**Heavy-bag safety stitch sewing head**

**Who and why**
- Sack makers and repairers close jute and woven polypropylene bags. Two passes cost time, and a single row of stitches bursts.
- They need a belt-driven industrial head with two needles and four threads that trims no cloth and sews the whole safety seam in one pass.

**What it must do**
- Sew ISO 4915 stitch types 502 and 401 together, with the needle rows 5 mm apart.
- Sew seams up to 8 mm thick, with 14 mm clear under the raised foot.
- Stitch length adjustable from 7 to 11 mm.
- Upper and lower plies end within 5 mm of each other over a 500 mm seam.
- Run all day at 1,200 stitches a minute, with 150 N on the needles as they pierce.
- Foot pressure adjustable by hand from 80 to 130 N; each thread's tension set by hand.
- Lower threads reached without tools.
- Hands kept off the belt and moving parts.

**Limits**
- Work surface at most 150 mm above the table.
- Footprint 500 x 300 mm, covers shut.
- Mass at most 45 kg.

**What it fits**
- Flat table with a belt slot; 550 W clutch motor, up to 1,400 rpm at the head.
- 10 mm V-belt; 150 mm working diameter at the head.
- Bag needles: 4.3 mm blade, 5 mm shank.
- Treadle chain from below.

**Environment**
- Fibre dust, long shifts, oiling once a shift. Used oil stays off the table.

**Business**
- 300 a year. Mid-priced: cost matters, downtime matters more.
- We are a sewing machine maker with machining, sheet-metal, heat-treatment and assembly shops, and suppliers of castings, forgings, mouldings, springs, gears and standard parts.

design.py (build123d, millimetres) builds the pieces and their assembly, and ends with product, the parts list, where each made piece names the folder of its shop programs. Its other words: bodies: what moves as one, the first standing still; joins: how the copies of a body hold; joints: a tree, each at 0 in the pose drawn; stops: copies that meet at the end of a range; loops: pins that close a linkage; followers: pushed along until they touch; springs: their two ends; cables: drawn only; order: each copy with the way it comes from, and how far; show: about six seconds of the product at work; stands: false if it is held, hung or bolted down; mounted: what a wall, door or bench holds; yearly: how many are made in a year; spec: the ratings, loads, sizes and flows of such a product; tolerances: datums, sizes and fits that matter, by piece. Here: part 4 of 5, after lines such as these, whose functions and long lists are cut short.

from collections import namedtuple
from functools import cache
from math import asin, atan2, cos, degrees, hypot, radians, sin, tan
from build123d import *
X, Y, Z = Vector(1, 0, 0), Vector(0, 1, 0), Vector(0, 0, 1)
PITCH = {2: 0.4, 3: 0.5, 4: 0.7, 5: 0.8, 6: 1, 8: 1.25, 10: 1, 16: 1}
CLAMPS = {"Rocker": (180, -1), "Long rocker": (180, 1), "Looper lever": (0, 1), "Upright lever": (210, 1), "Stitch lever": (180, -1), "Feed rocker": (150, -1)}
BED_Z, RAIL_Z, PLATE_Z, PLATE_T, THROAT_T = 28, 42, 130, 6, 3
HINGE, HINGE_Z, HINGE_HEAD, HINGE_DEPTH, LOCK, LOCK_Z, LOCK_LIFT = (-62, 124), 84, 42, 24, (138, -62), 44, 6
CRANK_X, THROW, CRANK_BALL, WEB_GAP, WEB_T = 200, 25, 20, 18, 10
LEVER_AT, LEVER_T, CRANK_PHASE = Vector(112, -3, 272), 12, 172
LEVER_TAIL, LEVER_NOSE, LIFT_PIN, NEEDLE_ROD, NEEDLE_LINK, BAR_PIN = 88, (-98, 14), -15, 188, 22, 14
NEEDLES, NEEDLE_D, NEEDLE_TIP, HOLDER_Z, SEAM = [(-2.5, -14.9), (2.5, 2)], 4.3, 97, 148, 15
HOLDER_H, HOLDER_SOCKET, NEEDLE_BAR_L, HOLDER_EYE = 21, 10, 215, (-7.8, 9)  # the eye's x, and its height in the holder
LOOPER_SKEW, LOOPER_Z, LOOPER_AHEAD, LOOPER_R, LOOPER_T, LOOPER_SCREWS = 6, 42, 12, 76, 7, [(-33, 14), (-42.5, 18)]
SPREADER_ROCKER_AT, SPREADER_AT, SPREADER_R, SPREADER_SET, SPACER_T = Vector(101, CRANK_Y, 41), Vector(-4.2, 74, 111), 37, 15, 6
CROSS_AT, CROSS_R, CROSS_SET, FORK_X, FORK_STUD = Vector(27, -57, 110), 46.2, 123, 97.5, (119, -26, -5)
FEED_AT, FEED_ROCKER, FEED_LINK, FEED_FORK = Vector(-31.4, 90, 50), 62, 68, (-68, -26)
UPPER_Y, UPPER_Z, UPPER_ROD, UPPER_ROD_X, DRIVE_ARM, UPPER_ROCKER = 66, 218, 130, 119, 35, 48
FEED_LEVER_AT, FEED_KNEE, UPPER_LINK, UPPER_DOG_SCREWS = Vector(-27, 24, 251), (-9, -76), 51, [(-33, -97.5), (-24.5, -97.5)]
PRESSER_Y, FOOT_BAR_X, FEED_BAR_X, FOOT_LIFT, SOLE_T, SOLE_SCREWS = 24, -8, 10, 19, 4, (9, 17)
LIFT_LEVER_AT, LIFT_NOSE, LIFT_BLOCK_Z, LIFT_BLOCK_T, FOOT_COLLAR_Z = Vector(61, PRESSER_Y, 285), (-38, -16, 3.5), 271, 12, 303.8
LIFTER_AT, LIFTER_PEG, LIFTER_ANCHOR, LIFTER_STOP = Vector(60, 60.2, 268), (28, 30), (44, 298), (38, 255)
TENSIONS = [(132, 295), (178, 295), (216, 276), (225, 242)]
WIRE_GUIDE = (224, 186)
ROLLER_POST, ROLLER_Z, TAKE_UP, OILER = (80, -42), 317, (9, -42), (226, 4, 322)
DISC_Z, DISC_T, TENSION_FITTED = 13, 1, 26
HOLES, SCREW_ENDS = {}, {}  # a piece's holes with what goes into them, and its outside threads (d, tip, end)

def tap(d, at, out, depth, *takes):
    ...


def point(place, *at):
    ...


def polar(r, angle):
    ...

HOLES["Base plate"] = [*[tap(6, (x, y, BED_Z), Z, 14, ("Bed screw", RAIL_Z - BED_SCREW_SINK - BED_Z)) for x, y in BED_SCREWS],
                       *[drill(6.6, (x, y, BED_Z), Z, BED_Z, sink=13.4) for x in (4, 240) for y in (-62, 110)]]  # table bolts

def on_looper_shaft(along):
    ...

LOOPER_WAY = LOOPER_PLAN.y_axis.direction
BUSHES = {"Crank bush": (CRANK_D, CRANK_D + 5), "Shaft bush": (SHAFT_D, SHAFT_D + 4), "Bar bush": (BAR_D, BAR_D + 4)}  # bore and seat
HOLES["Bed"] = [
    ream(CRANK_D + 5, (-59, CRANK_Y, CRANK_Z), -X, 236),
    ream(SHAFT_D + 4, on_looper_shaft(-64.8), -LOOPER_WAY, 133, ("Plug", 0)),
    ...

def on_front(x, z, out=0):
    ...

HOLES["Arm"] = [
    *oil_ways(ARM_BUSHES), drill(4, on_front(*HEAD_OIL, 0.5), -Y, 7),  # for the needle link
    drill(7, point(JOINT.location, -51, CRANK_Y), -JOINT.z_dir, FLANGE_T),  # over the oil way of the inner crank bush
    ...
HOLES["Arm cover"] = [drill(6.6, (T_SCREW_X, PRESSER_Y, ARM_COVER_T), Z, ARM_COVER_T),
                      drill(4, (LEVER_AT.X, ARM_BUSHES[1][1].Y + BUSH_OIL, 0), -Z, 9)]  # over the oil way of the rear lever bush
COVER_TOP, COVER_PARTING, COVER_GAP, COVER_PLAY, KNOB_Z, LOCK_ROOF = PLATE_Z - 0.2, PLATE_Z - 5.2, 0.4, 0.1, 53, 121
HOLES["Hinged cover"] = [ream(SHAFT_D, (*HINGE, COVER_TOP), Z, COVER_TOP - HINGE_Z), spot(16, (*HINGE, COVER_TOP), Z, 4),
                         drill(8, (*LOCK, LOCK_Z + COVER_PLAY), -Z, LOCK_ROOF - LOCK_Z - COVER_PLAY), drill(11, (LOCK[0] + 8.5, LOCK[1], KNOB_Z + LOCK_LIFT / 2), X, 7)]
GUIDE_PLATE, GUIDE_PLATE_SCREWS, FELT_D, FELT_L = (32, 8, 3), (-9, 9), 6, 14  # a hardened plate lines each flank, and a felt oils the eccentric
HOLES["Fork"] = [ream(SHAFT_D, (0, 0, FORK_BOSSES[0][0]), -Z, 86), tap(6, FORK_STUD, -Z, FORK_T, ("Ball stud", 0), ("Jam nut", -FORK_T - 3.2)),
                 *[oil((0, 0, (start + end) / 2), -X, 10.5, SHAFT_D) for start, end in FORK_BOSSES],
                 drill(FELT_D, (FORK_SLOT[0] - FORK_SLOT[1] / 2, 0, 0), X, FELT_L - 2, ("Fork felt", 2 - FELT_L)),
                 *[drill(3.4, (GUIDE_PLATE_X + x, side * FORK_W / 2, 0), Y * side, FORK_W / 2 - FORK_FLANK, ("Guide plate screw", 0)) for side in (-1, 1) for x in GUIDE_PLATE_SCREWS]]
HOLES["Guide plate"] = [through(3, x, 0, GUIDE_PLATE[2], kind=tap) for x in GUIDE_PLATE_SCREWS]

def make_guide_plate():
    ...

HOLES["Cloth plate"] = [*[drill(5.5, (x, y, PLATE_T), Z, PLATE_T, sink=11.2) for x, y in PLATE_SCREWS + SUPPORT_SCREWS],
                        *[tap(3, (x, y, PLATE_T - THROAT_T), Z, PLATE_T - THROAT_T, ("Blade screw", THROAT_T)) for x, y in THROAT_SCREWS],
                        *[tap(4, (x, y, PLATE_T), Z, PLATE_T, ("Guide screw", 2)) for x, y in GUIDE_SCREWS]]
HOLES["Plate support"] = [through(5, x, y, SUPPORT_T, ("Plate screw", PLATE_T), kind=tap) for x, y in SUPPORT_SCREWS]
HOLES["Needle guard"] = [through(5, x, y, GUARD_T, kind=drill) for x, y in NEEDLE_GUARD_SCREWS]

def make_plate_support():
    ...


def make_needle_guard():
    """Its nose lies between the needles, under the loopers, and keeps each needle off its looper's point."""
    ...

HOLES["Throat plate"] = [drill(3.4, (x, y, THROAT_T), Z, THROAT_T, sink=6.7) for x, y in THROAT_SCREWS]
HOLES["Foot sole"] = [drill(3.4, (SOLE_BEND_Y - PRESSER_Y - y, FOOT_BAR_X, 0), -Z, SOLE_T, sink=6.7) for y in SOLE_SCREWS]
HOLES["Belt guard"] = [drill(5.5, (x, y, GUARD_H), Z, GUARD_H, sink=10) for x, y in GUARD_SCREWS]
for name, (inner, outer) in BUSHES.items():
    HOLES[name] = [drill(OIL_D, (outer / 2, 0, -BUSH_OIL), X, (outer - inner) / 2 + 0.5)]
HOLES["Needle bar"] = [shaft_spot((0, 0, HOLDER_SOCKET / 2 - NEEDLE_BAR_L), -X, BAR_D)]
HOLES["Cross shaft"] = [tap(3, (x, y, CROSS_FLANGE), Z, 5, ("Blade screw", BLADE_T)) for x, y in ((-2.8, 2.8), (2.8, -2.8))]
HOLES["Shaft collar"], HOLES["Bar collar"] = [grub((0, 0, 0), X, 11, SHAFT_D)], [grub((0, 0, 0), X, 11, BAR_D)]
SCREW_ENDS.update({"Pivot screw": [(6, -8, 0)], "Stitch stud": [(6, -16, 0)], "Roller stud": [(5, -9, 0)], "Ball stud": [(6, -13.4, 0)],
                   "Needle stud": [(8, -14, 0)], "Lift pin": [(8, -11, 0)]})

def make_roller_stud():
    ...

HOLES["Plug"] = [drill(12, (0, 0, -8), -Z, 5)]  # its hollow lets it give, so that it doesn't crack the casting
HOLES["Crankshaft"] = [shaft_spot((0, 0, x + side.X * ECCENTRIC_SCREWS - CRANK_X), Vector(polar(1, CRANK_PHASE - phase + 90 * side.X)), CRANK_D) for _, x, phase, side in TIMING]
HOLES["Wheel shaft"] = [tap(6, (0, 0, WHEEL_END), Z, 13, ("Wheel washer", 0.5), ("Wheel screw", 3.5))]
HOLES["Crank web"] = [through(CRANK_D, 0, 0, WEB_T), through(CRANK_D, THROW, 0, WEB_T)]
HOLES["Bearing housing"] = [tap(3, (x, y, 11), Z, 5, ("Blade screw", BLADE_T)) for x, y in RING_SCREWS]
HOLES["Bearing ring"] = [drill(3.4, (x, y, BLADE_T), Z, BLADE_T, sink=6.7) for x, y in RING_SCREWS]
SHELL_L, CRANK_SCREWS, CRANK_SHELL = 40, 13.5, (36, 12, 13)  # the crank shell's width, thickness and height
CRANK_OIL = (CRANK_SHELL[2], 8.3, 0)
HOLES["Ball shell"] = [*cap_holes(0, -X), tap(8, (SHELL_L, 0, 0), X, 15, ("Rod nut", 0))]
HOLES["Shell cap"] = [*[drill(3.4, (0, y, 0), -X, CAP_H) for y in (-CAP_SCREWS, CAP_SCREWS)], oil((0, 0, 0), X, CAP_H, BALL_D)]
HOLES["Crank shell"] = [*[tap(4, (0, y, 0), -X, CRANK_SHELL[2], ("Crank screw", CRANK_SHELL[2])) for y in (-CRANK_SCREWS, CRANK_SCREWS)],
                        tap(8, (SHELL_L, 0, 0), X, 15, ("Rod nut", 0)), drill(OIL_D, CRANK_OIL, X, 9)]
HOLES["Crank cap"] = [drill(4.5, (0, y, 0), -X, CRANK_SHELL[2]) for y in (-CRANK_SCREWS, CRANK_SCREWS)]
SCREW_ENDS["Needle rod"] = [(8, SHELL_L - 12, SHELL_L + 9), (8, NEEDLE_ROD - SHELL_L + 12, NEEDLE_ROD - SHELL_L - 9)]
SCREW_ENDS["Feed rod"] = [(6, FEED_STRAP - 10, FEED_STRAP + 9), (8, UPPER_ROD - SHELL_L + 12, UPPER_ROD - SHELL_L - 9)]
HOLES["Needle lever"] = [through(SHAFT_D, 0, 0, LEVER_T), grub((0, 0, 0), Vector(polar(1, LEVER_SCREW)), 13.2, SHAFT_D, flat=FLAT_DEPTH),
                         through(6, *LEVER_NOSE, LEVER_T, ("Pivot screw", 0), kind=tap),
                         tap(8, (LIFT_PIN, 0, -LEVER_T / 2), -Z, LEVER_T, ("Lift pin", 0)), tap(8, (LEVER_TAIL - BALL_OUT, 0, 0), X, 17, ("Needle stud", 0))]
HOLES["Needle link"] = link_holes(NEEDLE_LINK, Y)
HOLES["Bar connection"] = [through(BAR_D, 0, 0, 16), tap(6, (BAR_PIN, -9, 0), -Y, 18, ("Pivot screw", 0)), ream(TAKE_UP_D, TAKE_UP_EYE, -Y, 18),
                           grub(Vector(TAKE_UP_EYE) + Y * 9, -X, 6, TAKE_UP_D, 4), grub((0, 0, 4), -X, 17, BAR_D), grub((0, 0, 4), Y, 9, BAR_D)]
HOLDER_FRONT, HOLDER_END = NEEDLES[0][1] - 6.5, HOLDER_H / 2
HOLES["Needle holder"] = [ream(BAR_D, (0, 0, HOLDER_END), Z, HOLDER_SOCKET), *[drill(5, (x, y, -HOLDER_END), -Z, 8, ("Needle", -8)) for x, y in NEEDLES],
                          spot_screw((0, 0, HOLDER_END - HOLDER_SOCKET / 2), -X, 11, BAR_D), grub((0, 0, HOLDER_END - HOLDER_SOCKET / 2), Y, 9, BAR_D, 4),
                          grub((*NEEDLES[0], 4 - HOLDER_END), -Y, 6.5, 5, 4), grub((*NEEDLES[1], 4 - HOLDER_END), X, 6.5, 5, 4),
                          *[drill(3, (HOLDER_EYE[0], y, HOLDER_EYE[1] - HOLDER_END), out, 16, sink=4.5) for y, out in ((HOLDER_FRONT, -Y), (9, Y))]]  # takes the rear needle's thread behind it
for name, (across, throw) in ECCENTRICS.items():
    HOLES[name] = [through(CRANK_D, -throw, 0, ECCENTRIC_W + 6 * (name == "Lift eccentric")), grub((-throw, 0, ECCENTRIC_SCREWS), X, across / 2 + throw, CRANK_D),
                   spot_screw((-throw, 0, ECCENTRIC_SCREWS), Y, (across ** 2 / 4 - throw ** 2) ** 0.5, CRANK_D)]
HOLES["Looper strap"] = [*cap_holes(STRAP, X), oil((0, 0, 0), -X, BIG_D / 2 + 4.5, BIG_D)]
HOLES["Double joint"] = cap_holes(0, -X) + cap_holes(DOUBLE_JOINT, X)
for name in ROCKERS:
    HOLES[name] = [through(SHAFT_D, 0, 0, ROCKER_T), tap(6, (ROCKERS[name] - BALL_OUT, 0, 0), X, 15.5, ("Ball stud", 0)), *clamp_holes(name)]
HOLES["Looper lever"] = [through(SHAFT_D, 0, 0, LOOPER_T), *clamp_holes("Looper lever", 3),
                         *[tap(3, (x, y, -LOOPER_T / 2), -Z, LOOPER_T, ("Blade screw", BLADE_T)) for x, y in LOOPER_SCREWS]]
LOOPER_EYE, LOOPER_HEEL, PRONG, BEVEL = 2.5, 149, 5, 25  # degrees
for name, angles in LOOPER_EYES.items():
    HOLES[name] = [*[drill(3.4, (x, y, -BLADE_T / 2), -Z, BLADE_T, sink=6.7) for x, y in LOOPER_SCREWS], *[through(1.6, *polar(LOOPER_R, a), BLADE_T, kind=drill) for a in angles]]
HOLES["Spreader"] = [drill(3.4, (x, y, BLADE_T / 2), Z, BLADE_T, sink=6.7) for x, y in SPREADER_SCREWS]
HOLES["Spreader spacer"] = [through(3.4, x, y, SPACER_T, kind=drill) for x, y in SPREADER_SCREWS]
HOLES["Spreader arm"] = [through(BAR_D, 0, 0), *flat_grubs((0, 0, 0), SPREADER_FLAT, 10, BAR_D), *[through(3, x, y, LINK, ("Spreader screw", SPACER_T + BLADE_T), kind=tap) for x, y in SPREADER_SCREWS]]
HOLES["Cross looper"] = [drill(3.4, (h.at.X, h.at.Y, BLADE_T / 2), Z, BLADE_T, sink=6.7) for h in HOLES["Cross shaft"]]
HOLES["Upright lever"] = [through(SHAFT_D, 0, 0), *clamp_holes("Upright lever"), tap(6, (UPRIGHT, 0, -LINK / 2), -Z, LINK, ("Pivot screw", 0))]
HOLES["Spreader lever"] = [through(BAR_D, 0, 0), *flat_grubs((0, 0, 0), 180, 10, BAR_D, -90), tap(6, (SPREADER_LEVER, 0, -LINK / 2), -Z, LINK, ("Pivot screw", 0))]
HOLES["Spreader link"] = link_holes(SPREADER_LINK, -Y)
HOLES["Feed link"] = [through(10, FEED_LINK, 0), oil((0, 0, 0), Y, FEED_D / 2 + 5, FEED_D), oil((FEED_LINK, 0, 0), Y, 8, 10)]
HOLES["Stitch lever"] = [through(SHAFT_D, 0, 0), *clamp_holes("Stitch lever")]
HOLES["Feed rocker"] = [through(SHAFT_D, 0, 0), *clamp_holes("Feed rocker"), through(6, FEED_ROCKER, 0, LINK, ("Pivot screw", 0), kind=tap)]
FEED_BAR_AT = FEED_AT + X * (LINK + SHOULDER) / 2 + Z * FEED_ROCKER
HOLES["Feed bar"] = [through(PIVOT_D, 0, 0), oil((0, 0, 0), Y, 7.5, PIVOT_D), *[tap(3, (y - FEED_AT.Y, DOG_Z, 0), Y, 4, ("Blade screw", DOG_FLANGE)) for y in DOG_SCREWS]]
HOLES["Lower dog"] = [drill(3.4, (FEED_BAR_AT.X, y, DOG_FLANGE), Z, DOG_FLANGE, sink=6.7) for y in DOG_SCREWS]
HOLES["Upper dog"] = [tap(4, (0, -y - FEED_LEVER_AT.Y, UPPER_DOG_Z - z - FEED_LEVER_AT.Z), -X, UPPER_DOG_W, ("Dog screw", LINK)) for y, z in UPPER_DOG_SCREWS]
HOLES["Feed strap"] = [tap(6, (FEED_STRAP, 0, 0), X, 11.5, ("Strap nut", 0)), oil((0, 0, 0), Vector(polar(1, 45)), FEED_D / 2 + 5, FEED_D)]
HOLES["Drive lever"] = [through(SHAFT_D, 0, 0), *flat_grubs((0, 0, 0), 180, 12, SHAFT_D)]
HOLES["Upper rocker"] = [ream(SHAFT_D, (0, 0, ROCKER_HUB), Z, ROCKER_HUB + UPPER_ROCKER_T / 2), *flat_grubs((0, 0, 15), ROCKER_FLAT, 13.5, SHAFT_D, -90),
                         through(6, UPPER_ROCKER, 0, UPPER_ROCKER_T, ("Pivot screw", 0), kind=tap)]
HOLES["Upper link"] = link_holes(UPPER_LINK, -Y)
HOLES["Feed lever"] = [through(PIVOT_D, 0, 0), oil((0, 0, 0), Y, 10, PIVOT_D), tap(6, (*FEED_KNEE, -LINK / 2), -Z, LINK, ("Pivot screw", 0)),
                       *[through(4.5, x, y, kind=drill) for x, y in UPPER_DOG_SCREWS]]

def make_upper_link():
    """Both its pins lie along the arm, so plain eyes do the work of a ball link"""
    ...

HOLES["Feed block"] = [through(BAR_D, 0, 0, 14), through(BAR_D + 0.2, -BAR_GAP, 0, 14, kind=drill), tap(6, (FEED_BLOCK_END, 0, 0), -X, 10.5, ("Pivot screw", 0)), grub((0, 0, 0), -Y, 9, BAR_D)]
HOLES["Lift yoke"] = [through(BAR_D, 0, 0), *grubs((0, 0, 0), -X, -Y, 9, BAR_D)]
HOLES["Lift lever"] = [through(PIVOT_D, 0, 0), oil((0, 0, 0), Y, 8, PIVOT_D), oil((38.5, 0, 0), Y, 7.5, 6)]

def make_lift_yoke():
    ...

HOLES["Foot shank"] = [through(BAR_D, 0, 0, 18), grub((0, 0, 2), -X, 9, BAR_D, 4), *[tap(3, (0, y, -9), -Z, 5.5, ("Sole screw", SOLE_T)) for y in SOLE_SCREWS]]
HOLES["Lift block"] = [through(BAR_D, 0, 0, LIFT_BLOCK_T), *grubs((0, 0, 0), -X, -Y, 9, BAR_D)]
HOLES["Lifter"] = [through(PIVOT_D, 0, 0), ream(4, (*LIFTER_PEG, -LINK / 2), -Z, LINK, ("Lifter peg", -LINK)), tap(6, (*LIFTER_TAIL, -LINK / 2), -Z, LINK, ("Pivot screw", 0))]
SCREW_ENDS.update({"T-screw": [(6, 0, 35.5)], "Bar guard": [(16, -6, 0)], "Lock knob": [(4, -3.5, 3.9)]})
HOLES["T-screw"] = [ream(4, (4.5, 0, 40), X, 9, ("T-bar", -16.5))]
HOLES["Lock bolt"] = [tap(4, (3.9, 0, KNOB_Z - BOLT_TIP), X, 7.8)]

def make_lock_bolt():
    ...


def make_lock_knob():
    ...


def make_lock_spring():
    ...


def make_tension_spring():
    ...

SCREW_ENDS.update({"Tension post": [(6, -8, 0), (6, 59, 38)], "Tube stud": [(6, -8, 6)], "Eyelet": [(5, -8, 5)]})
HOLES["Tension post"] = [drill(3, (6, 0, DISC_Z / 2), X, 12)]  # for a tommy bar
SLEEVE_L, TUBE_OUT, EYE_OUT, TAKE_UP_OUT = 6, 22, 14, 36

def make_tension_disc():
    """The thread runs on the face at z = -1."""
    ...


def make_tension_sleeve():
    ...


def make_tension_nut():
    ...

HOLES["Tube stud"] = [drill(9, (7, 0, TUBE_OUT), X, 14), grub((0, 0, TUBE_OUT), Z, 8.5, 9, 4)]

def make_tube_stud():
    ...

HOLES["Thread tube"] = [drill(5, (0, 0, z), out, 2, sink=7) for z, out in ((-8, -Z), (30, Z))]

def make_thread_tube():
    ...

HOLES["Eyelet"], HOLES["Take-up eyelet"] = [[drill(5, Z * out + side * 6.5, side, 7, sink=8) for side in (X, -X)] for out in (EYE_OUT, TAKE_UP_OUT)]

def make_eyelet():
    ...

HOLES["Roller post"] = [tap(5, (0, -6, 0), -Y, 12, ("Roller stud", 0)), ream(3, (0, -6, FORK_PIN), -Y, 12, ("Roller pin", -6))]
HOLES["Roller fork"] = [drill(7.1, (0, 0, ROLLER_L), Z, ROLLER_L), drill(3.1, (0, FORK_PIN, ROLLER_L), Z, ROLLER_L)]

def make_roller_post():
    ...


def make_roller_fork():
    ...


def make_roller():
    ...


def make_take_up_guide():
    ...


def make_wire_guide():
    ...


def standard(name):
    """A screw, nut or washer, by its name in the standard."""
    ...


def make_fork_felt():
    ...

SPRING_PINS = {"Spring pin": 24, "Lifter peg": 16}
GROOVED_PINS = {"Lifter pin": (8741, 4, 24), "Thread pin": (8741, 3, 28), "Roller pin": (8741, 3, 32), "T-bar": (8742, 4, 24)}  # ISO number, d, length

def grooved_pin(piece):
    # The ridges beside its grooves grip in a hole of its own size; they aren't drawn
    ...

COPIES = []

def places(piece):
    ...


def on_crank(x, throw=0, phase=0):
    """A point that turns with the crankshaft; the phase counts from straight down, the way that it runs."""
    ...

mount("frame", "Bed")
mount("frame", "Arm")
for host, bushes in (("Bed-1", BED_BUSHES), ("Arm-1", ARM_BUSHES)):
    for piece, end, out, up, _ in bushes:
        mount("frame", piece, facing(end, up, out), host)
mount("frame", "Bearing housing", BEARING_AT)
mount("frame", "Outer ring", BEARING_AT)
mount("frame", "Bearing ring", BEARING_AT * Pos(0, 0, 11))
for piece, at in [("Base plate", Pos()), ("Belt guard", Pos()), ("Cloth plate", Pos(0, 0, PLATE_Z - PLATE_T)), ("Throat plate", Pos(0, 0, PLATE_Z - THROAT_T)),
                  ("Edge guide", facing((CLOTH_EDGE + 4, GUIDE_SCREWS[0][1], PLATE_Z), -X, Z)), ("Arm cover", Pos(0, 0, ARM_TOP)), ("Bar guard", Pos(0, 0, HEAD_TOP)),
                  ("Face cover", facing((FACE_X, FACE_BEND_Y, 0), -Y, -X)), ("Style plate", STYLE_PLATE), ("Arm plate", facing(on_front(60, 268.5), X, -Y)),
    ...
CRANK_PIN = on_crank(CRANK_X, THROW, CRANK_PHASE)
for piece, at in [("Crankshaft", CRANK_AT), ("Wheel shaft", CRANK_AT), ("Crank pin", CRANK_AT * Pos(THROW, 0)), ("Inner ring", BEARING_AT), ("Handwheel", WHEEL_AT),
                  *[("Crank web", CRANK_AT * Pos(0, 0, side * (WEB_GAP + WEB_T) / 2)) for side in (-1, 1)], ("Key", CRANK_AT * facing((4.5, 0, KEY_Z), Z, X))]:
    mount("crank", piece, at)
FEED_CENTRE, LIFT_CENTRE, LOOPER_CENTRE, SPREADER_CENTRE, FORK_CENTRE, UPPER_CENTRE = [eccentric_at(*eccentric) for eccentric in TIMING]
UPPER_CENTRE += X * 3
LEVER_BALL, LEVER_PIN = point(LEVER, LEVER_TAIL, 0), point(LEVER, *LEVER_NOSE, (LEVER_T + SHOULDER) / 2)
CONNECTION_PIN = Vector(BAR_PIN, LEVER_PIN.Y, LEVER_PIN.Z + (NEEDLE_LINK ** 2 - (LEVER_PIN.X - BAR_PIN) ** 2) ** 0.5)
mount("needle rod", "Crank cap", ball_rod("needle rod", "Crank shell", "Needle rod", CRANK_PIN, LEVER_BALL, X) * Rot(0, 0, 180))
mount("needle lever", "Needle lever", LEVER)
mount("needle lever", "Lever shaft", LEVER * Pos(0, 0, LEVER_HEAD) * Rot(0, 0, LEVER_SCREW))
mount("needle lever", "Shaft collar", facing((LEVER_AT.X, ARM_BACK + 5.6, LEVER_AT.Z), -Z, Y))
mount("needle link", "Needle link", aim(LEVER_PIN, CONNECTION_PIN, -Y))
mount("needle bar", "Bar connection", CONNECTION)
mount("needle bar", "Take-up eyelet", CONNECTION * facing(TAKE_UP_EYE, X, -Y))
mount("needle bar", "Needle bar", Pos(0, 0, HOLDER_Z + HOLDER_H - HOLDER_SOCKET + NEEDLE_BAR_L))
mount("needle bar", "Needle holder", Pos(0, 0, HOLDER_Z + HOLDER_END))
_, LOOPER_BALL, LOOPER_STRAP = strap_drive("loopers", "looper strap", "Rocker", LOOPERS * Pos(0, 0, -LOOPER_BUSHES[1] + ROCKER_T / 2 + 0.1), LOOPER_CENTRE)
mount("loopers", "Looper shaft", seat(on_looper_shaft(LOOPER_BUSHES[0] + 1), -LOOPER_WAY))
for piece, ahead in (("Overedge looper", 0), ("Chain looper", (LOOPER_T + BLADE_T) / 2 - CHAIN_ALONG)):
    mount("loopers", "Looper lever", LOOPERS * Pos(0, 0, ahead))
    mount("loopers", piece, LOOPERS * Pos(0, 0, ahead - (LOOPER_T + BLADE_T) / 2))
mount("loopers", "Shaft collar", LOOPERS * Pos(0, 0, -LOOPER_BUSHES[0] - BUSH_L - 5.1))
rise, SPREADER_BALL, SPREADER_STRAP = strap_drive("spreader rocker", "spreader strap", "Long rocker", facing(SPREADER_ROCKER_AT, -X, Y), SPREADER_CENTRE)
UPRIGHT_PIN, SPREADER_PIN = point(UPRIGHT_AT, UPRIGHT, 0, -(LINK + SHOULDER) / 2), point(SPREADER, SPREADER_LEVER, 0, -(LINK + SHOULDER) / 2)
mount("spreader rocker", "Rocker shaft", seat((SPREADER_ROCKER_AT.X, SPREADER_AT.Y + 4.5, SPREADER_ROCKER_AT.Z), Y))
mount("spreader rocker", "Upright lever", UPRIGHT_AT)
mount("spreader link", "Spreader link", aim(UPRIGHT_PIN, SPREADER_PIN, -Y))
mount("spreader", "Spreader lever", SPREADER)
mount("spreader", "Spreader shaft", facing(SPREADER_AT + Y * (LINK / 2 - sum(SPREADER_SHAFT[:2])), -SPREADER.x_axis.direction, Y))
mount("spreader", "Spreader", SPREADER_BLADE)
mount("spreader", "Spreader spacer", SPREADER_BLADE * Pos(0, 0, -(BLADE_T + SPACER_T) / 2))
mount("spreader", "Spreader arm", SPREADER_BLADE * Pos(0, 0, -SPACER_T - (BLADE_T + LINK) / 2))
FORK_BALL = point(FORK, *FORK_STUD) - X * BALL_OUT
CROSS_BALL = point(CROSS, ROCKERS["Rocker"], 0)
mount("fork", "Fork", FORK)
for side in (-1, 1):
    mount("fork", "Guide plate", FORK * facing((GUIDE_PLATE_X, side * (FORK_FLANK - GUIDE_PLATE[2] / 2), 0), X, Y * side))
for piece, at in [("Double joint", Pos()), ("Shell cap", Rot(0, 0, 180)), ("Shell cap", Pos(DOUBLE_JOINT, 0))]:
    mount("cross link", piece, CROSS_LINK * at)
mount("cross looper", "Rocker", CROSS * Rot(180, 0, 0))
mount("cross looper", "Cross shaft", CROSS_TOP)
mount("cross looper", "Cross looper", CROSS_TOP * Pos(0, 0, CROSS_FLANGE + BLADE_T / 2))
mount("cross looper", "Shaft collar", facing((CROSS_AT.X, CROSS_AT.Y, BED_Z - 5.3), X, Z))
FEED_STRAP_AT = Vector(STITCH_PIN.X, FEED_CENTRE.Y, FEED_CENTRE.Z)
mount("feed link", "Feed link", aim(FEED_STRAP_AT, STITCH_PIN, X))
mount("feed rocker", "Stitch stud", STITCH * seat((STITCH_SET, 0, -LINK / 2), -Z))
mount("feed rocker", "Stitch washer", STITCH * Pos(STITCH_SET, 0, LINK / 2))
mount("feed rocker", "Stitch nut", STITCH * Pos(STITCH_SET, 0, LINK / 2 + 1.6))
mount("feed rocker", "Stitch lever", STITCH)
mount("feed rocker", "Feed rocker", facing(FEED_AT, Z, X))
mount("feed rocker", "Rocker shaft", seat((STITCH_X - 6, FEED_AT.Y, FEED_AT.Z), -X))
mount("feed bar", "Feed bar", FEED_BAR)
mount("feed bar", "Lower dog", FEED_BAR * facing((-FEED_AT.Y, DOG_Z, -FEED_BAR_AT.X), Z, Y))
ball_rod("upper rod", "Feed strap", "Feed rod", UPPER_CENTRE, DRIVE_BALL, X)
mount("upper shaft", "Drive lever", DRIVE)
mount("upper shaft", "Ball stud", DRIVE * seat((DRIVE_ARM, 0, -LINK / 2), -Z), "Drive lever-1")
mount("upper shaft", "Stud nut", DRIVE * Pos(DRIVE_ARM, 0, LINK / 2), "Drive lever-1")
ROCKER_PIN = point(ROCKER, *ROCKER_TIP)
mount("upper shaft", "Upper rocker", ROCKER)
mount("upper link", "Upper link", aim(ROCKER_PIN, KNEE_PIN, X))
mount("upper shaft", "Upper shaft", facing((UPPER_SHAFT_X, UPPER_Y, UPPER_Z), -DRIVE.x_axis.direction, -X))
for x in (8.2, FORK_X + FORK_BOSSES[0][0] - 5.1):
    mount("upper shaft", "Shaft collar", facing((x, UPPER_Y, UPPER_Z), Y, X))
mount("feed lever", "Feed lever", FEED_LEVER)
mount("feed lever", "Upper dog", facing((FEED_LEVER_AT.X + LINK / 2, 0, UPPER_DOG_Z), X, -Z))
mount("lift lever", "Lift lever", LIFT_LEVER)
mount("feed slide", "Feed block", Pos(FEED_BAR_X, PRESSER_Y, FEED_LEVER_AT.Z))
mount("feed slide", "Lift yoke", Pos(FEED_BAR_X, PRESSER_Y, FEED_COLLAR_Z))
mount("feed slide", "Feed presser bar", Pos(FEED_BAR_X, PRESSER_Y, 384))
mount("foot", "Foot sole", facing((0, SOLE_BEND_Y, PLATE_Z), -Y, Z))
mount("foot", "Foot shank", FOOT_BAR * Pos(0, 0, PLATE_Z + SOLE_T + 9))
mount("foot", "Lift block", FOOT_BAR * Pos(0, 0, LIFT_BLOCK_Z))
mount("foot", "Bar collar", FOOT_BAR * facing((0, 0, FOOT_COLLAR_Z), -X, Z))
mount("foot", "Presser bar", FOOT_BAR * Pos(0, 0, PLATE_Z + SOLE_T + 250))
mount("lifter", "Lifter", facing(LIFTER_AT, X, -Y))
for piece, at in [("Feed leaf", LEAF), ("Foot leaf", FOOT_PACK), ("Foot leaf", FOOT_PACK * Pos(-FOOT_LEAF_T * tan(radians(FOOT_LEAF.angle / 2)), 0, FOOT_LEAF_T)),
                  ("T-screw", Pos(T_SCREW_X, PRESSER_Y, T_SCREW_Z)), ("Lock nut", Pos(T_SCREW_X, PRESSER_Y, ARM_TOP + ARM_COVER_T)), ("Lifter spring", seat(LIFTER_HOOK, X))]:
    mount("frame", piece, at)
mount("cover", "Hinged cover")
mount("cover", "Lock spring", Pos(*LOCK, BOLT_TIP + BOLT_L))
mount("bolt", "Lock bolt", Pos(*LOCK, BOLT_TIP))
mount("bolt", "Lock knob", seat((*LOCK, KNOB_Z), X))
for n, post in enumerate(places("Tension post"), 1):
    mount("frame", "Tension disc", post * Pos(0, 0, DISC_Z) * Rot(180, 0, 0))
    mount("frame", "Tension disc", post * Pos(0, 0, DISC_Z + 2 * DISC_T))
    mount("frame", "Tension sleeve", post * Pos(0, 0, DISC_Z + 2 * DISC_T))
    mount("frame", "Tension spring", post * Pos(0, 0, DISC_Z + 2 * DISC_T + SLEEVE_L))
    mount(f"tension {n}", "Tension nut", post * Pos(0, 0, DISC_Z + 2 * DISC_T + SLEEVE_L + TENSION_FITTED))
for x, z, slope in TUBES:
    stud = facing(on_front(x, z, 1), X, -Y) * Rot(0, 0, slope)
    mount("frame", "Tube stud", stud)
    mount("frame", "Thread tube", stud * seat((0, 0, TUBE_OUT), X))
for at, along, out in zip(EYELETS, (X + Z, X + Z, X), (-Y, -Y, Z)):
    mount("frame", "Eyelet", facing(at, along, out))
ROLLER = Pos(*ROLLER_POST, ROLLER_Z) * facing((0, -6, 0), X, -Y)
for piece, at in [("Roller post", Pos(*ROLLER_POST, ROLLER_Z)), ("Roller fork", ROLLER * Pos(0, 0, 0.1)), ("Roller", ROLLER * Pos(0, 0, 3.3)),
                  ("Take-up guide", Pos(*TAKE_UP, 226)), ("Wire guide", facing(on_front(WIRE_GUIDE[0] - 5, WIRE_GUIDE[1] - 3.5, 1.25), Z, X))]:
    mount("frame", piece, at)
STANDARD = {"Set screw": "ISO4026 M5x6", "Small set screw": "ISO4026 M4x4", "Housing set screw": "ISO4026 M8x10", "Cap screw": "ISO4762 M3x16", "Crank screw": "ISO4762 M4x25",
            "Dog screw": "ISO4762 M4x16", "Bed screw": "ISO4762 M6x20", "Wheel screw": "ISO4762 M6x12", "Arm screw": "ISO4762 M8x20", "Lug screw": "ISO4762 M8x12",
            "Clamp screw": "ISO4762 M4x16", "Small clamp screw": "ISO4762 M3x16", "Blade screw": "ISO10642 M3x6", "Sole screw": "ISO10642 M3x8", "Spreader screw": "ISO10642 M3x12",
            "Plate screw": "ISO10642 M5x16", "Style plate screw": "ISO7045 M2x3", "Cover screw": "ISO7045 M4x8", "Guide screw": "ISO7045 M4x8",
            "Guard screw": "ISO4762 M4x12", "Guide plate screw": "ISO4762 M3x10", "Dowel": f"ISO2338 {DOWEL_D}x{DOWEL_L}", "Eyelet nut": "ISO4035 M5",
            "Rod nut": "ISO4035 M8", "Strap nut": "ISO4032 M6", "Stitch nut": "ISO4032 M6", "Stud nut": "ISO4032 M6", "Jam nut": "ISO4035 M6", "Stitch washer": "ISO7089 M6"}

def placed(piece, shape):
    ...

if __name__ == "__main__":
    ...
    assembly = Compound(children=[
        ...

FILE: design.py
        *placed("Lock spring", make_lock_spring()),  # Lock spring
        *placed("Lock bolt", make_lock_bolt()),  # Lock bolt
        *placed("Lock knob", make_lock_knob()),  # Lock knob
        *placed("Tension disc", make_tension_disc()),  # Tension disc
        *placed("Tension sleeve", make_tension_sleeve()),  # Tension sleeve
        *placed("Tension spring", make_tension_spring()),  # Tension spring
        *placed("Tension nut", make_tension_nut()),  # Tension nut
        *placed("Tube stud", make_tube_stud()),  # Tube stud
        *placed("Thread tube", make_thread_tube()),  # Thread tube
        *placed("Eyelet", make_eyelet()),  # Eyelet
        *placed("Roller post", make_roller_post()),  # Roller post
        *placed("Roller stud", make_roller_stud()),  # Roller stud
        *placed("Roller pin", grooved_pin("Roller pin")),  # Roller pin
        *placed("Roller fork", make_roller_fork()),  # Roller fork
        *placed("Roller", make_roller()),  # Roller
        *placed("Take-up guide", make_take_up_guide()),  # Take-up guide
        *placed("Wire guide", make_wire_guide()),  # Wire guide
        *placed("Plate support", make_plate_support()),  # Plate support
        *placed("Needle guard", make_needle_guard()),  # Needle guard
        *placed("Guide plate", make_guide_plate()),  # Guide plate
        *placed("Fork felt", make_fork_felt()),  # Fork felt

        *placed("Upper link", make_upper_link()),  # Upper link
        *placed("Lift yoke", make_lift_yoke()),  # Lift yoke
        *placed("Spot screw", standard("ISO4027 M5x8")),  # Spot screw
        *placed("Dowel", standard(STANDARD["Dowel"])),  # Dowel
        *placed("Guard screw", standard(STANDARD["Guard screw"])),  # Guard screw
        *placed("Guide plate screw", standard(STANDARD["Guide plate screw"])),  # Guide plate screw
        *placed("Eyelet nut", standard(STANDARD["Eyelet nut"])),  # Eyelet nut
        *placed("Strap nut", standard(STANDARD["Strap nut"])),  # Strap nut
        *placed("Arm screw", standard(STANDARD["Arm screw"])),  # Arm screw
        *placed("Bed screw", standard(STANDARD["Bed screw"])),  # Bed screw
        *placed("Plate screw", standard(STANDARD["Plate screw"])),  # Plate screw
        *placed("Set screw", standard(STANDARD["Set screw"])),  # Set screw
        *placed("Housing set screw", standard(STANDARD["Housing set screw"])),  # Housing set screw
        *placed("Style plate screw", standard(STANDARD["Style plate screw"])),  # Style plate screw
        *placed("Cover screw", standard(STANDARD["Cover screw"])),  # Cover screw
        *placed("Lug screw", standard(STANDARD["Lug screw"])),  # Lug screw
        *placed("Blade screw", standard(STANDARD["Blade screw"])),  # Blade screw
        *placed("Guide screw", standard(STANDARD["Guide screw"])),  # Guide screw
        *placed("Wheel screw", standard(STANDARD["Wheel screw"])),  # Wheel screw
        *placed("Crank screw", standard(STANDARD["Crank screw"])),  # Crank screw
        *placed("Rod nut", standard(STANDARD["Rod nut"])),  # Rod nut
        *placed("Cap screw", standard(STANDARD["Cap screw"])),  # Cap screw
        *placed("Small set screw", standard(STANDARD["Small set screw"])),  # Small set screw
        *placed("Spreader screw", standard(STANDARD["Spreader screw"])),  # Spreader screw
        *placed("Jam nut", standard(STANDARD["Jam nut"])),  # Jam nut
        *placed("Stitch washer", standard(STANDARD["Stitch washer"])),  # Stitch washer
        *placed("Stitch nut", standard(STANDARD["Stitch nut"])),  # Stitch nut
        *placed("Stud nut", standard(STANDARD["Stud nut"])),  # Stud nut
        *placed("Dog screw", standard(STANDARD["Dog screw"])),  # Dog screw
        *placed("Clamp screw", standard(STANDARD["Clamp screw"])),  # Clamp screw
        *placed("Small clamp screw", standard(STANDARD["Small clamp screw"])),  # Small clamp screw
        *placed("Sole screw", standard(STANDARD["Sole screw"])),  # Sole screw
    ])


# ---------------------------------------------------------------- the product

PAINT, BLACK = "#b4b6b4 paint", "blackened steel"
MADE = {
    ("cast iron", PAINT): ["Base plate", "Bed", "Arm", "Arm cover", "Hinged cover", "Handwheel"],
    ("mild steel S235", PAINT): ["Cloth plate"],
    ("steel DC01", PAINT): ["Face cover", "Finger guard"],
    ("steel DC01", BLACK): ["Edge guide", "Bearing ring"],
    ("steel DC01", "chrome"): ["Tension disc"],
    ("aluminium 5052-H32", "black paint"): ["Style plate"],
    ("aluminium 5052-H32", "aluminium"): ["Arm plate"],
    ("plywood", "plywood"): ["Belt guard"],
    ("phosphor bronze", "bronze"): ["Crank bush", "Shaft bush", "Bar bush", "Crank shell", "Crank cap", "Looper strap"],
    ("phosphor bronze", "black oxide"): ["Ball shell", "Shell cap", "Double joint", "Fork", "Feed bar", "Feed strap", "Feed link", "Needle link", "Spreader link",
                                         "Upper link", "Lift lever", "Feed lever", "Feed block"],
    ("hardened shaft steel", "steel"): ["Needle bar", "Presser bar", "Feed presser bar"],
    ("alloy steel 42CrMo4", "steel"): ["Crankshaft", "Wheel shaft", "Crank web", "Guide plate", "Lever shaft", "Spreader shaft", "Cross shaft", "Needle holder", "Upper shaft", "Rocker shaft", "Looper shaft"],
    ("alloy steel 42CrMo4", BLACK): ["Needle rod", "Hinge pin", "Roller stud"],
    ("case-hardening steel 16MnCr5", "steel"): ["Crank pin", "Looper eccentric", "Feed eccentric", "Lift eccentric", "Needle stud", "Lift pin", "Needle guard"],
    ("tool steel O1", "steel"): ["Chain looper", "Overedge looper", "Spreader", "Cross looper"],
    ("case-hardening steel 16MnCr5", BLACK): ["Throat plate", "Foot sole", "Lower dog", "Upper dog", "Ball stud", "Pivot screw", "Stitch stud", "Lift yoke"],
    ("steel C45", BLACK): ["Needle lever", "Bar connection", "Rocker", "Long rocker", "Looper lever", "Upright lever", "Spreader lever", "Spreader arm", "Spreader spacer",
                           "Stitch lever", "Feed rocker", "Drive lever", "Upper rocker", "Foot shank", "Lift block", "Lifter", "Roller fork"],
    ("free-cutting steel 11SMnPb30", BLACK): ["Bearing housing", "Wheel washer", "Shaft collar", "Bar collar", "Feed rod", "T-screw", "Lock nut", "Bar guard", "Lock bolt",
                                              "Lock knob", "Tension post", "Tension sleeve", "Tension nut", "Tube stud", "Thread tube", "Eyelet", "Take-up eyelet", "Roller post", "Roller"],
    ("free-cutting steel 11SMnPb30", PAINT): ["Plug"],
    ("mild steel S235", BLACK): ["Take-up guide", "Wire guide", "Plate support"],
    ("spring steel", BLACK): ["Feed leaf", "Foot leaf", "Lock spring", "Lifter spring", "Tension spring"]}
OILER_NAME = "sight-feed drip oiler 30 ml, M10 x 1"
BOUGHT = {"Inner ring": {"bought": "BEARING 6202"}, "Outer ring": {"bought": "BEARING 6202"},
          "Key": {"bought": "parallel key DIN 6885 A 5 x 5 x 20", "material": "steel C45", "finish": "steel"},
          **{pin: {"bought": f"grooved pin with neck DIN 1469 C 4 x {length}", "material": "steel", "finish": BLACK} for pin, length in SPRING_PINS.items()},
          **{pin: {"bought": f"grooved pin ISO {number} {d} x {length}", "material": "steel", "finish": BLACK} for pin, (number, d, length) in GROOVED_PINS.items()},
          "Spot screw": {"bought": "set screw with cone point ISO 4027 M5 x 8", "material": "steel", "finish": BLACK,
                         "threads": [{"male": True, "d": 5, "pitch": PITCH[5], "from": [0, 0, 0], "to": [0, 0, -6]}]},
          "Fork felt": {"bought": f"wool felt cord {FELT_D} x {FELT_L}", "material": "felt", "finish": "white felt"},
          "Needle": {"bought": "bag needle, blade 4.3 mm, shank 5 mm", "material": "steel", "finish": "chrome"},
          "Oiler": {"bought": OILER_NAME, "material": "brass", "finish": "nickel", "threads": [{"male": True, "d": 10, "pitch": 1, "from": [0, 0, 0], "to": [0, 0, -8]}]},
          "Oiler glass": {"bought": OILER_NAME, "material": "glass", "finish": "clear"}}
NUTS = {"Lock nut": 8, "Tension nut": 13}


def xyz(vector):
    return [round(v, 4) for v in Vector(vector)]

def threads(piece):
    outside = [{"male": True, "d": d, "pitch": PITCH[d], "from": [0, 0, tip], "to": [0, 0, end]} for d, tip, end in SCREW_ENDS.get(piece, [])]
    tapped = HOLES.get(piece, []) + ([tap(6, Z * NUTS[piece], Z, NUTS[piece])] if piece in NUTS else [])
    return outside + [{"male": False, "d": h.d, "pitch": PITCH[h.d], "from": xyz(h.at), "to": xyz(h.at - h.out * h.depth)} for h in tapped if h.kind == "tap"]

def named(*pieces, host=None, body=None):
    return [c.name for c in COPIES if (c.piece in pieces or not pieces) and host in (None, c.host) and body in (None, c.body)]


def axis_of(name):
    return next(c.at for c in COPIES if c.name == name).z_axis.direction


def put(name, *moves):
    """A step of assembly; the moves lead from the copy's place outward."""
    return [{"put": [name], "path": [xyz(move) for move in moves]} if moves else {"put": [name]}]


def fit(names, along=450, *then):
    """Screws, pins and bushes go in along their own axes."""
    return [step for name in names for step in put(name, axis_of(name) * along, *then)]


def group(name, steps, *moves):
    return [{"group": name, "steps": steps}, *put("@" + name, *moves)]


def dressed(name, *pieces):
    """A copy with the set screws or clamp screw, and the other named pieces, that its holes take."""
    return put(name) + fit(named("Set screw", "Small set screw", "Clamp screw", "Small clamp screw", *pieces, host=name), 80)


def drop(name, *moves, also=()):
    return group(name.lower(), dressed(name, *also), *moves)


def x_of(name):
    return next(c.at for c in COPIES if c.name == name).x_axis.direction


def capped(cap, screws):
    return put(cap, x_of(cap) * 60) + fit(screws, 80)


UP, LEFT, FRONT, BACK = Z * 450, X * -450, Y * -300, Y * 300
ROD_PARTS = {body: named("Rod nut", "Strap nut", body=body) for body in ("needle rod", "upper rod")}


def rod_steps(body, piece, shell_name):
    way = axis_of(f"{piece}-1") * 250
    return put(ROD_PARTS[body][0], way) + put(f"{piece}-1", way) + put(ROD_PARTS[body][1], way) + put(shell_name, way)


def strap_steps(n):
    eccentric_name, strap_name = f"Looper eccentric-{n}", f"Looper strap-{n}"
    cap = named("Shell cap", body=("looper strap", "spreader strap")[n - 1])[0]
    return (group(f"strap {n}", dressed(eccentric_name) + put(strap_name, axis_of(eccentric_name) * -40), UP)
            + put(cap, -Z * 120) + fit(named("Cap screw", host=strap_name), 120))


def looper_steps(lever, blade):
    return group(blade.lower(), dressed(lever) + put(blade, LOOPER_WAY * 30) + fit(named("Blade screw", host=lever), 30), UP)


def eyelet_steps(name, nut):
    return group(name.lower(), put(name) + fit([nut], -20), axis_of(name) * 100)


def joint_steps(*studs):
    caps, screws = named("Shell cap", body="cross link"), named("Cap screw", body="cross link")
    return put("Double joint-1") + [step for k in (0, 1) for step in put(studs[k], x_of(caps[k]) * 40) + capped(caps[k], screws[2 * k:2 * k + 2])]

def stud_of(host):
    return named("Ball stud", host=host)[0]


def screw_of(host):
    return named("Pivot screw", host=host)[0]


LIFT_SCREW, LIFTER_SCREW, REST_SCREW = named("Pivot screw", host="Arm-1")
TENSION_STACKS = list(zip(named("Tension disc")[::2], named("Tension disc")[1::2], *map(named, ("Tension sleeve", "Tension spring", "Tension nut"))))
ORDER = [
    # The bed and what lies under the cloth plate
    *put("Bed-1"), *fit(["Shaft bush-1"], -120), *fit(["Crank bush-1", "Shaft bush-3", "Shaft bush-5", "Shaft bush-7", "Shaft bush-8"], 120),
    *fit(["Shaft bush-2"], 23, UP), *fit(["Crank bush-2", "Shaft bush-4", "Shaft bush-6", "Bar bush-1"], 32, UP),
    *drop("Rocker-1", UP, also=["Ball stud"]), *drop("Long rocker-1", UP, also=["Ball stud"]), *drop("Shaft collar-2", UP), *eyelet_steps("Eyelet-3", named("Eyelet nut", host="Bed-1")[1]),
    *put("Spreader shaft-1", Y * -34, UP),
    *group("spreader", dressed("Spreader arm-1") + put("Spreader spacer-1", FRONT) + put("Spreader-1", FRONT) + fit(named("Spreader screw"), 30), Y * -10, UP),
    *drop("Upright lever-1", UP), *put("Rocker shaft-1", FRONT), *drop("Spreader lever-1", Y * 12, UP), *put("Spreader link-1", Y * 12, UP),
    *fit([screw_of("Upright lever-1"), screw_of("Spreader lever-1")], 16.5, UP), *strap_steps(1), *strap_steps(2),
    *drop("Feed rocker-1", UP), *drop("Stitch lever-1", UP), *put("Rocker shaft-2", LEFT),
    *group("feed bar", dressed("Lift eccentric-1") + put("Feed bar-1", x_of("Feed bar-1") * 40), UP), *fit([screw_of("Feed rocker-1")], 16.5, UP),
    *group("feed link", dressed("Feed eccentric-1") + put("Feed link-1", X * -40), LEFT), *put("Stitch stud-1", LEFT), *fit(["Stitch washer-1", "Stitch nut-1"], 10, UP),
    *drop("Looper eccentric-3", UP), *group("upper strap", dressed("Feed eccentric-2") + put("Feed strap-1", X * 40), UP),
    # Crankshaft
    *group("crankshaft", put("Crank pin-1") + put("Crank web-1", X * -40) + put("Crank web-2", X * 40) + put("Crankshaft-1", X * -40) + put("Wheel shaft-1", X * 40), X * 400),
    *put("Bearing housing-1", X * 100), {"put": ["Inner ring-1", "Outer ring-1"], "from": [1, 0, 0], "travel": 100}, *put("Bearing ring-1", X * 100),
    *fit(named(host="Bearing housing-1") + named("Housing set screw"), 100), *fit(named("Spot screw", body="crank"), 22, UP),
    *looper_steps("Looper lever-1", "Overedge looper-1"), *looper_steps("Looper lever-2", "Chain looper-1"), *fit(["Looper shaft-1"], 200),
    *put("Needle guard-1", Y * -4, Z * 2, Y * -14, UP), *fit(named("Guard screw")),
    *group("needle rod", put("Crank shell-1") + rod_steps("needle rod", "Needle rod", "Ball shell-1"), UP), *put("Crank cap-1", -Z * 150), *fit(named("Crank screw"), 150),
    *group("fork", joint_steps(stud_of("Fork-1"), stud_of("Rocker-2")) + put("Rocker-2", x_of("Rocker-2") * -40) + fit(named("Clamp screw", host="Rocker-2"), 30)
           + group("lined fork", dressed("Fork-1", "Fork felt") + fit(named("Guide plate"), -10, X * 30) + fit(named("Guide plate screw"), 30), X * 40)
           + put(named("Jam nut", host="Fork-1")[0], X * 40), x_of("Fork-1") * -250),
    *rod_steps("upper rod", "Feed rod", "Ball shell-2"),
    *group("cross looper", put("Cross shaft-1") + put("Cross looper-1", Z * 30) + fit(named(host="Cross shaft-1"), 30), UP), *drop("Shaft collar-3", -Z * 60),
    *put("Lower dog-1", UP), *fit(named("Blade screw", host="Feed bar-1")),
    # The arm and the needle drive
    *group("arm", put("Arm-1") + fit(["Shaft bush-9", "Shaft bush-11", *named("Bar bush", host="Arm-1")], 120) + fit(["Shaft bush-10"], -120) + fit(["Shaft bush-12"], 30, BACK)
           + fit(named("Spring pin", "Lifter pin", "Thread pin", "Lug screw", "Set screw", host="Arm-1"), 80), UP),
    *fit(named("Arm screw")[:2] + ["Dowel-1"], 25, X * -20, FRONT), *fit(named("Arm screw")[2:] + ["Dowel-2"], 25, BACK),
    *group("needle lever", put("Needle lever-1") + fit(named("Needle stud", "Lift pin"), 80) + put("Needle link-1", FRONT) + fit([screw_of("Needle lever-1")], 30)
           + drop("Bar connection-1", BACK) + fit([screw_of("Bar connection-1")], 30) + put("Lift lever-1", BACK), Z * 6.3, LEFT),
    *put("Shell cap-1", Z * 100), *fit(named("Cap screw", host="Ball shell-1"), 17.5, Y * 5, Z * 100),
    *fit([LIFT_SCREW, *named("Plug"), "Lever shaft-1"], 200), *fit(named("Set screw", host="Needle lever-1"), 100), *drop("Shaft collar-1", BACK),
    *fit(["Take-up eyelet-1"], 15, LEFT),
    # Upper feed and presser
    *group("drive lever", put("Drive lever-1") + fit([stud_of("Drive lever-1"), "Stud nut-1"], 80), Z * 7, FRONT), *put(named("Shell cap", body="upper rod")[0], Z * 7, FRONT),
    *fit(named("Cap screw", host="Ball shell-2")[::-1], 18.5, FRONT), *drop("Shaft collar-4", BACK), *drop("Shaft collar-5", BACK), *put("Upper shaft-1", LEFT),
    *fit(named("Set screw", host="Drive lever-1"), 80),
    *put("Cloth plate-1", Z * 16, BACK), *fit(named("Plate screw", host="Bed-1"), 20, BACK), *put("Plate support-1", LEFT), *fit(named(host="Plate support-1"), 30, LEFT),
    *put("Throat plate-1", Z * 16, LEFT), *fit(named("Blade screw", host="Cloth plate-1"), 20, LEFT),
    *group("leaves", put("Feed leaf-1") + put("Foot leaf-1", Z * 30) + put("Foot leaf-2", Z * 30), LEFT), *fit([REST_SCREW], 100),
    *drop("Lift yoke-1", LEFT), *drop("Bar collar-1", LEFT), *drop("Lift block-1", LEFT), *drop("Feed block-1", LEFT),
    *group("foot", dressed("Foot shank-1") + put("Foot sole-1", -Z * 30) + fit(named("Sole screw"), 30), Z * 5, LEFT),
    *fit(["Feed presser bar-1", "Presser bar-1"], 300), *drop("Needle holder-1", Z * 51, FRONT, also=["Needle"]), *fit(["Needle bar-1", "Bar guard-1"], 300), *fit(named("Spot screw", body="needle bar"), 100),
    *group("lifter", dressed("Lifter-1", "Lifter peg", "Pivot screw"), BACK), *fit([LIFTER_SCREW], 100), *put("Lifter spring-1", BACK),
    *put("Arm cover-1", Z * 150), *group("t-screw", put("T-screw-1") + fit(["T-bar-1"], 40) + put("Lock nut-1", -Z * 60), Z * 150),
    # Thread handling and covers
    *eyelet_steps("Eyelet-1", *named("Eyelet nut", host="Arm-1")), *eyelet_steps("Eyelet-2", named("Eyelet nut", host="Bed-1")[0]),
    *[step for pair in zip(named("Tube stud"), named("Jam nut", host="Arm-1")) for step in eyelet_steps(*pair)],
    *fit(named("Tension post"), 120), *[step for stack in TENSION_STACKS for name in stack for step in put(name, FRONT)],
    *fit(named("Thread tube"), 60, FRONT), *fit([name for stud in named("Tube stud") for name in named(host=stud)], 120),
    *group("roller guide", put("Roller post-1") + fit(["Roller pin-1"], 60) + put("Roller fork-1", FRONT) + put("Roller-1", -Z * 30) + fit(["Roller stud-1"], 60), Z * 150),
    *put("Take-up guide-1", Z * 20, FRONT), *put("Wire guide-1", FRONT), *put("Arm plate-1", FRONT), *put("Style plate-1", FRONT), *fit(named("Style plate screw"), 120),
    *put("Face cover-1", LEFT), *put("Finger guard-1", LEFT), *fit(named("Cover screw"), 150),
    *group("feed lever", put("Feed lever-1") + put("Upper dog-1", X * 30) + fit(named("Dog screw"), 30), LEFT), *fit([screw_of("Feed block-1")], 150),
    *drop("Upper rocker-1", LEFT), *put("Upper link-1", LEFT), *fit([screw_of("Upper rocker-1"), screw_of("Feed lever-1")], 100),
    *put("Base plate-1", -Z * 60), *fit(named("Bed screw")[:2], 30, BACK), *fit(named("Bed screw")[2:], 120),
    *group("cover", put("Hinged cover-1") + put("Lock spring-1", -Z * 60) + put("Lock bolt-1", -Z * 60) + fit(["Lock knob-1"], 60), Z * 75, FRONT * 1.5), *fit(["Hinge pin-1", *named("Set screw", host="Bed-1")], 100),
    *put("Edge guide-1", Z * 2, FRONT), *fit(named("Guide screw"), 20, FRONT), {"put": ["Oiler-1", "Oiler glass-1"], "from": [0, 0, 1], "travel": 150},
    *fit(["Key-1"], 10, X * 100), *put("Handwheel-1", X * 100), *fit(named(host="Wheel shaft-1"), 100),
    *put("Belt guard-1", UP)]


def joint(name, kind, on, at, axis, **more):
    return {"name": name, "type": kind, "on": on, "moves": name, "at": xyz(at), "axis": xyz(axis), **more}


def loop(first, second, at, axis=X, **more):
    return {"between": [first, second], "at": xyz(at), "axis": xyz(axis), **more}


def sewing_thread(on_frame, on_body, body="needle bar"):
    """A taut thread that comes down from the stand: straight stretches, and a short bend at each point."""
    stops = [("frame", Vector(p)) for p in (on_frame[0] + Vector(12, 0, 450 - on_frame[0].Z), *on_frame)] + [(body, Vector(p)) for p in on_body]
    through = []
    for (first, a), (second, b) in zip(stops, stops[1:]):
        way = (b - a).normalized()
        through += [[first, xyz(a + way * 1.5), xyz(way)], [second, xyz(b - way * 1.5), xyz(way)]]
    return {"d": 0.8, "finish": "white cotton", "through": through}


def nip(n, start, end):
    """A thread's way between the discs of a tensioner, from one angle to another."""
    x, z = TENSIONS[n]
    arc = [polar(r, start + (end - start) * k / 6) for k, r in enumerate((15, 10.5, 10.5, 10.5, 10.5, 10.5, 15))]
    return [on_front(x + dx, z + dz, DISC_Z + DISC_T) for dx, dz in arc]


INLETS = [[point(places("Eyelet")[0], 9, 0, EYE_OUT)], *[[point(tube, 0, 0, z) for z in (31, -11)] for tube in places("Thread tube")]]
TAKE_UP_AT = point(places("Take-up eyelet")[0], 0, 0, TAKE_UP_OUT)
# Each needle is threaded from the side away from its looper
TO_NEEDLES = [[(NEEDLES[0][0], HOLDER_FRONT - 1.5, HOLDER_Z)], [*[(HOLDER_EYE[0], y, HOLDER_Z + HOLDER_EYE[1]) for y in (HOLDER_FRONT - 2, 10)], (-3, 10, HOLDER_Z - 1)]]
THREADS = [sewing_thread([*INLETS[n], *nip(n, 20 - 25 * n, -200), *[(158, -57, 318)] * n, point(ROLLER, 0, 5.5, 10 + 5 * n), (28, -58, 299)],
                         [TAKE_UP_AT + X * 8, TAKE_UP_AT - X * 8, *way, (x, y + side * 2.8, PLATE_Z + 8)])
           for n, ((x, y), side, way) in enumerate(zip(NEEDLES, (-1, 1), TO_NEEDLES))]
for n, piece in ((2, "Overedge looper"), (3, "Chain looper")):
    eyelets = [point(at, x, 0, EYE_OUT) for at in places("Eyelet")[1:] for x in (9, -9)]
    heel = [point(places(piece)[0], *polar(r, LOOPER_HEEL - 4), z) for r, z in ((LOOPER_R - 8, 3), (LOOPER_R, 2.5))]
    THREADS.append(sewing_thread([*INLETS[n], *nip(n, -35, 200), (196 + 3 * n, -40, WIRE_GUIDE[1]), *eyelets], heel, "loopers"))


def wick(body, *points):
    ways = [(Vector(b) - Vector(a)).normalized() for a, b in zip((points[0], *points), (*points[1:], points[-1]))]
    return {"d": 2, "finish": "white wool", "through": [[body, xyz(at), xyz(way)] for at, way in zip(points, ways)]}


# Two wicks from the oiler drip into the oil holes of the needle rod's upper cap and of the lift lever; a third, tied along the rod, takes the cap's oil on to the crank shell.
# All other bearings have oil holes for the can.
ROD, DRIP = places("Crank shell")[0], Vector(*OILER[:2], 310)
WICKS = [wick("frame", DRIP, DRIP - Z * 4, (212, LEVER_AT.Y, 309), LEVER_BALL + Z * 12),
         wick("frame", DRIP, DRIP - Z * 6, (205, 8.5, 305), (120, 8.5, 305), (80, 8.5, 295.5), LIFT_LEVER_AT + Z * 9.5),
         wick("needle rod", *[point(ROD, *at) for at in ((NEEDLE_ROD - 10, 7.3, 4), (120, 8.5, 0), (SHELL_L + 5, 8.8, 0), CRANK_OIL, Vector(CRANK_OIL) - X * 4)])]
LIFTER_SWING, COVER_SWING, NEEDLES_UP, TENSION_RANGE = 16.8, 93, 188, [-8.5 * 360, 2.5 * 360]
MOTOR_TORQUE = 8000  # N mm: a 550 W clutch motor gives 3750 all day at 1400 rpm, and about twice that as the needles pierce
product = {
    "name": "Two-needle four-thread safety stitch bag sewing machine", "yearly": 300,

    "pieces": {**{piece: {"folder": piece.lower().replace(" ", "_").replace("-", "_"), "material": material, "finish": finish, "threads": threads(piece)}
                  for (material, finish), pieces in MADE.items() for piece in pieces},
               **{piece: {"bought": name, "finish": BLACK} for piece, name in STANDARD.items()}, **BOUGHT},
    "bodies": {body: named(body=body) for body in dict.fromkeys(c.body for c in COPIES)},
    "joins": [*[[c.name, c.host, "press"] for c in COPIES if c.piece in ("Plug", "Dowel", "Fork felt", *SPRING_PINS, *GROOVED_PINS)],
              *[[c.name, c.host, "glue"] for c in COPIES if c.piece in BUSHES],
              *[[c.name, *named("Looper shaft", "Rocker shaft", "Cross shaft", body=c.body), "clamp"] for c in COPIES if c.piece in CLAMPS],
              ["Crank pin-1", "Crank web-1", "press"], ["Crank pin-1", "Crank web-2", "press"], ["Crankshaft-1", "Crank web-1", "press"], ["Wheel shaft-1", "Crank web-2", "press"],
              ["Inner ring-1", "Wheel shaft-1", "press"], ["Arm plate-1", "Arm-1", "glue"]],

    "joints": [
        joint("crank", "hinge", "frame", on_crank(CRANK_X), -X),
        joint("needle rod", "ball", "crank", CRANK_PIN, (LEVER_BALL - CRANK_PIN).normalized()),
        joint("needle lever", "hinge", "frame", LEVER_AT, Y),
        joint("needle link", "hinge", "needle lever", LEVER_PIN, Y),
        joint("needle bar", "slide", "frame", (0, 0, CONNECTION_PIN.Z), Z, range=[-0.5, 55]),
        joint("looper strap", "turn-slide", "crank", LOOPER_STRAP, X),
        joint("loopers", "hinge", "frame", on_looper_shaft(0), LOOPER_WAY),
        joint("spreader strap", "turn-slide", "crank", SPREADER_STRAP, X),
        joint("spreader rocker", "hinge", "frame", SPREADER_ROCKER_AT, Y),
        joint("spreader link", "hinge", "spreader rocker", UPRIGHT_PIN, Y),
        joint("spreader", "hinge", "frame", SPREADER_AT, Y),
        joint("upper rod", "hinge", "crank", UPPER_CENTRE, X),
        joint("upper shaft", "hinge", "frame", (0, UPPER_Y, UPPER_Z), X),
        joint("fork", "hinge", "upper shaft", (FORK_X, UPPER_Y, UPPER_Z), X),
        joint("cross link", "ball", "fork", FORK_BALL, (CROSS_BALL - FORK_BALL).normalized()),
        joint("cross looper", "hinge", "frame", CROSS_AT, Z),
        joint("feed link", "hinge", "crank", FEED_STRAP_AT, X),
        joint("feed rocker", "hinge", "frame", FEED_AT, X),
        joint("feed bar", "hinge", "feed rocker", FEED_BAR_AT, X),
        joint("lift lever", "hinge", "frame", LIFT_LEVER_AT, Y),
        joint("feed slide", "slide", "frame", (FEED_BAR_X, PRESSER_Y, FEED_LEVER_AT.Z), Z, range=[-9, 8]),
        joint("feed lever", "hinge", "feed slide", FEED_LEVER_AT, X),
        joint("upper link", "hinge", "upper shaft", ROCKER_PIN, X),
        joint("foot", "slide", "frame", (FOOT_BAR_X, PRESSER_Y, LIFT_BLOCK_Z), Z, range=[0, FOOT_LIFT]),
        joint("lifter", "hinge", "frame", LIFTER_AT, Y, range=[0, LIFTER_SWING], after={"crank": NEEDLES_UP}),
        joint("cover", "hinge", "frame", (*HINGE, HINGE_Z), -Z, range=[0, COVER_SWING], after={"bolt": LOCK_LIFT}),
        joint("bolt", "slide", "cover", (*LOCK, KNOB_Z), Z, range=[0, LOCK_LIFT]),
        # From 1 to 32 N on the discs; inward the thread's end stops a nut, and turned further out it comes off its post
        *[joint(f"tension {n}", "screw", "frame", at.position, -Y, pitch=PITCH[6], range=TENSION_RANGE, holds_by=[f"Tension spring-{n}", f"Tension nut-{n}"])
          for n, at in enumerate(places("Tension nut"), 1)]],
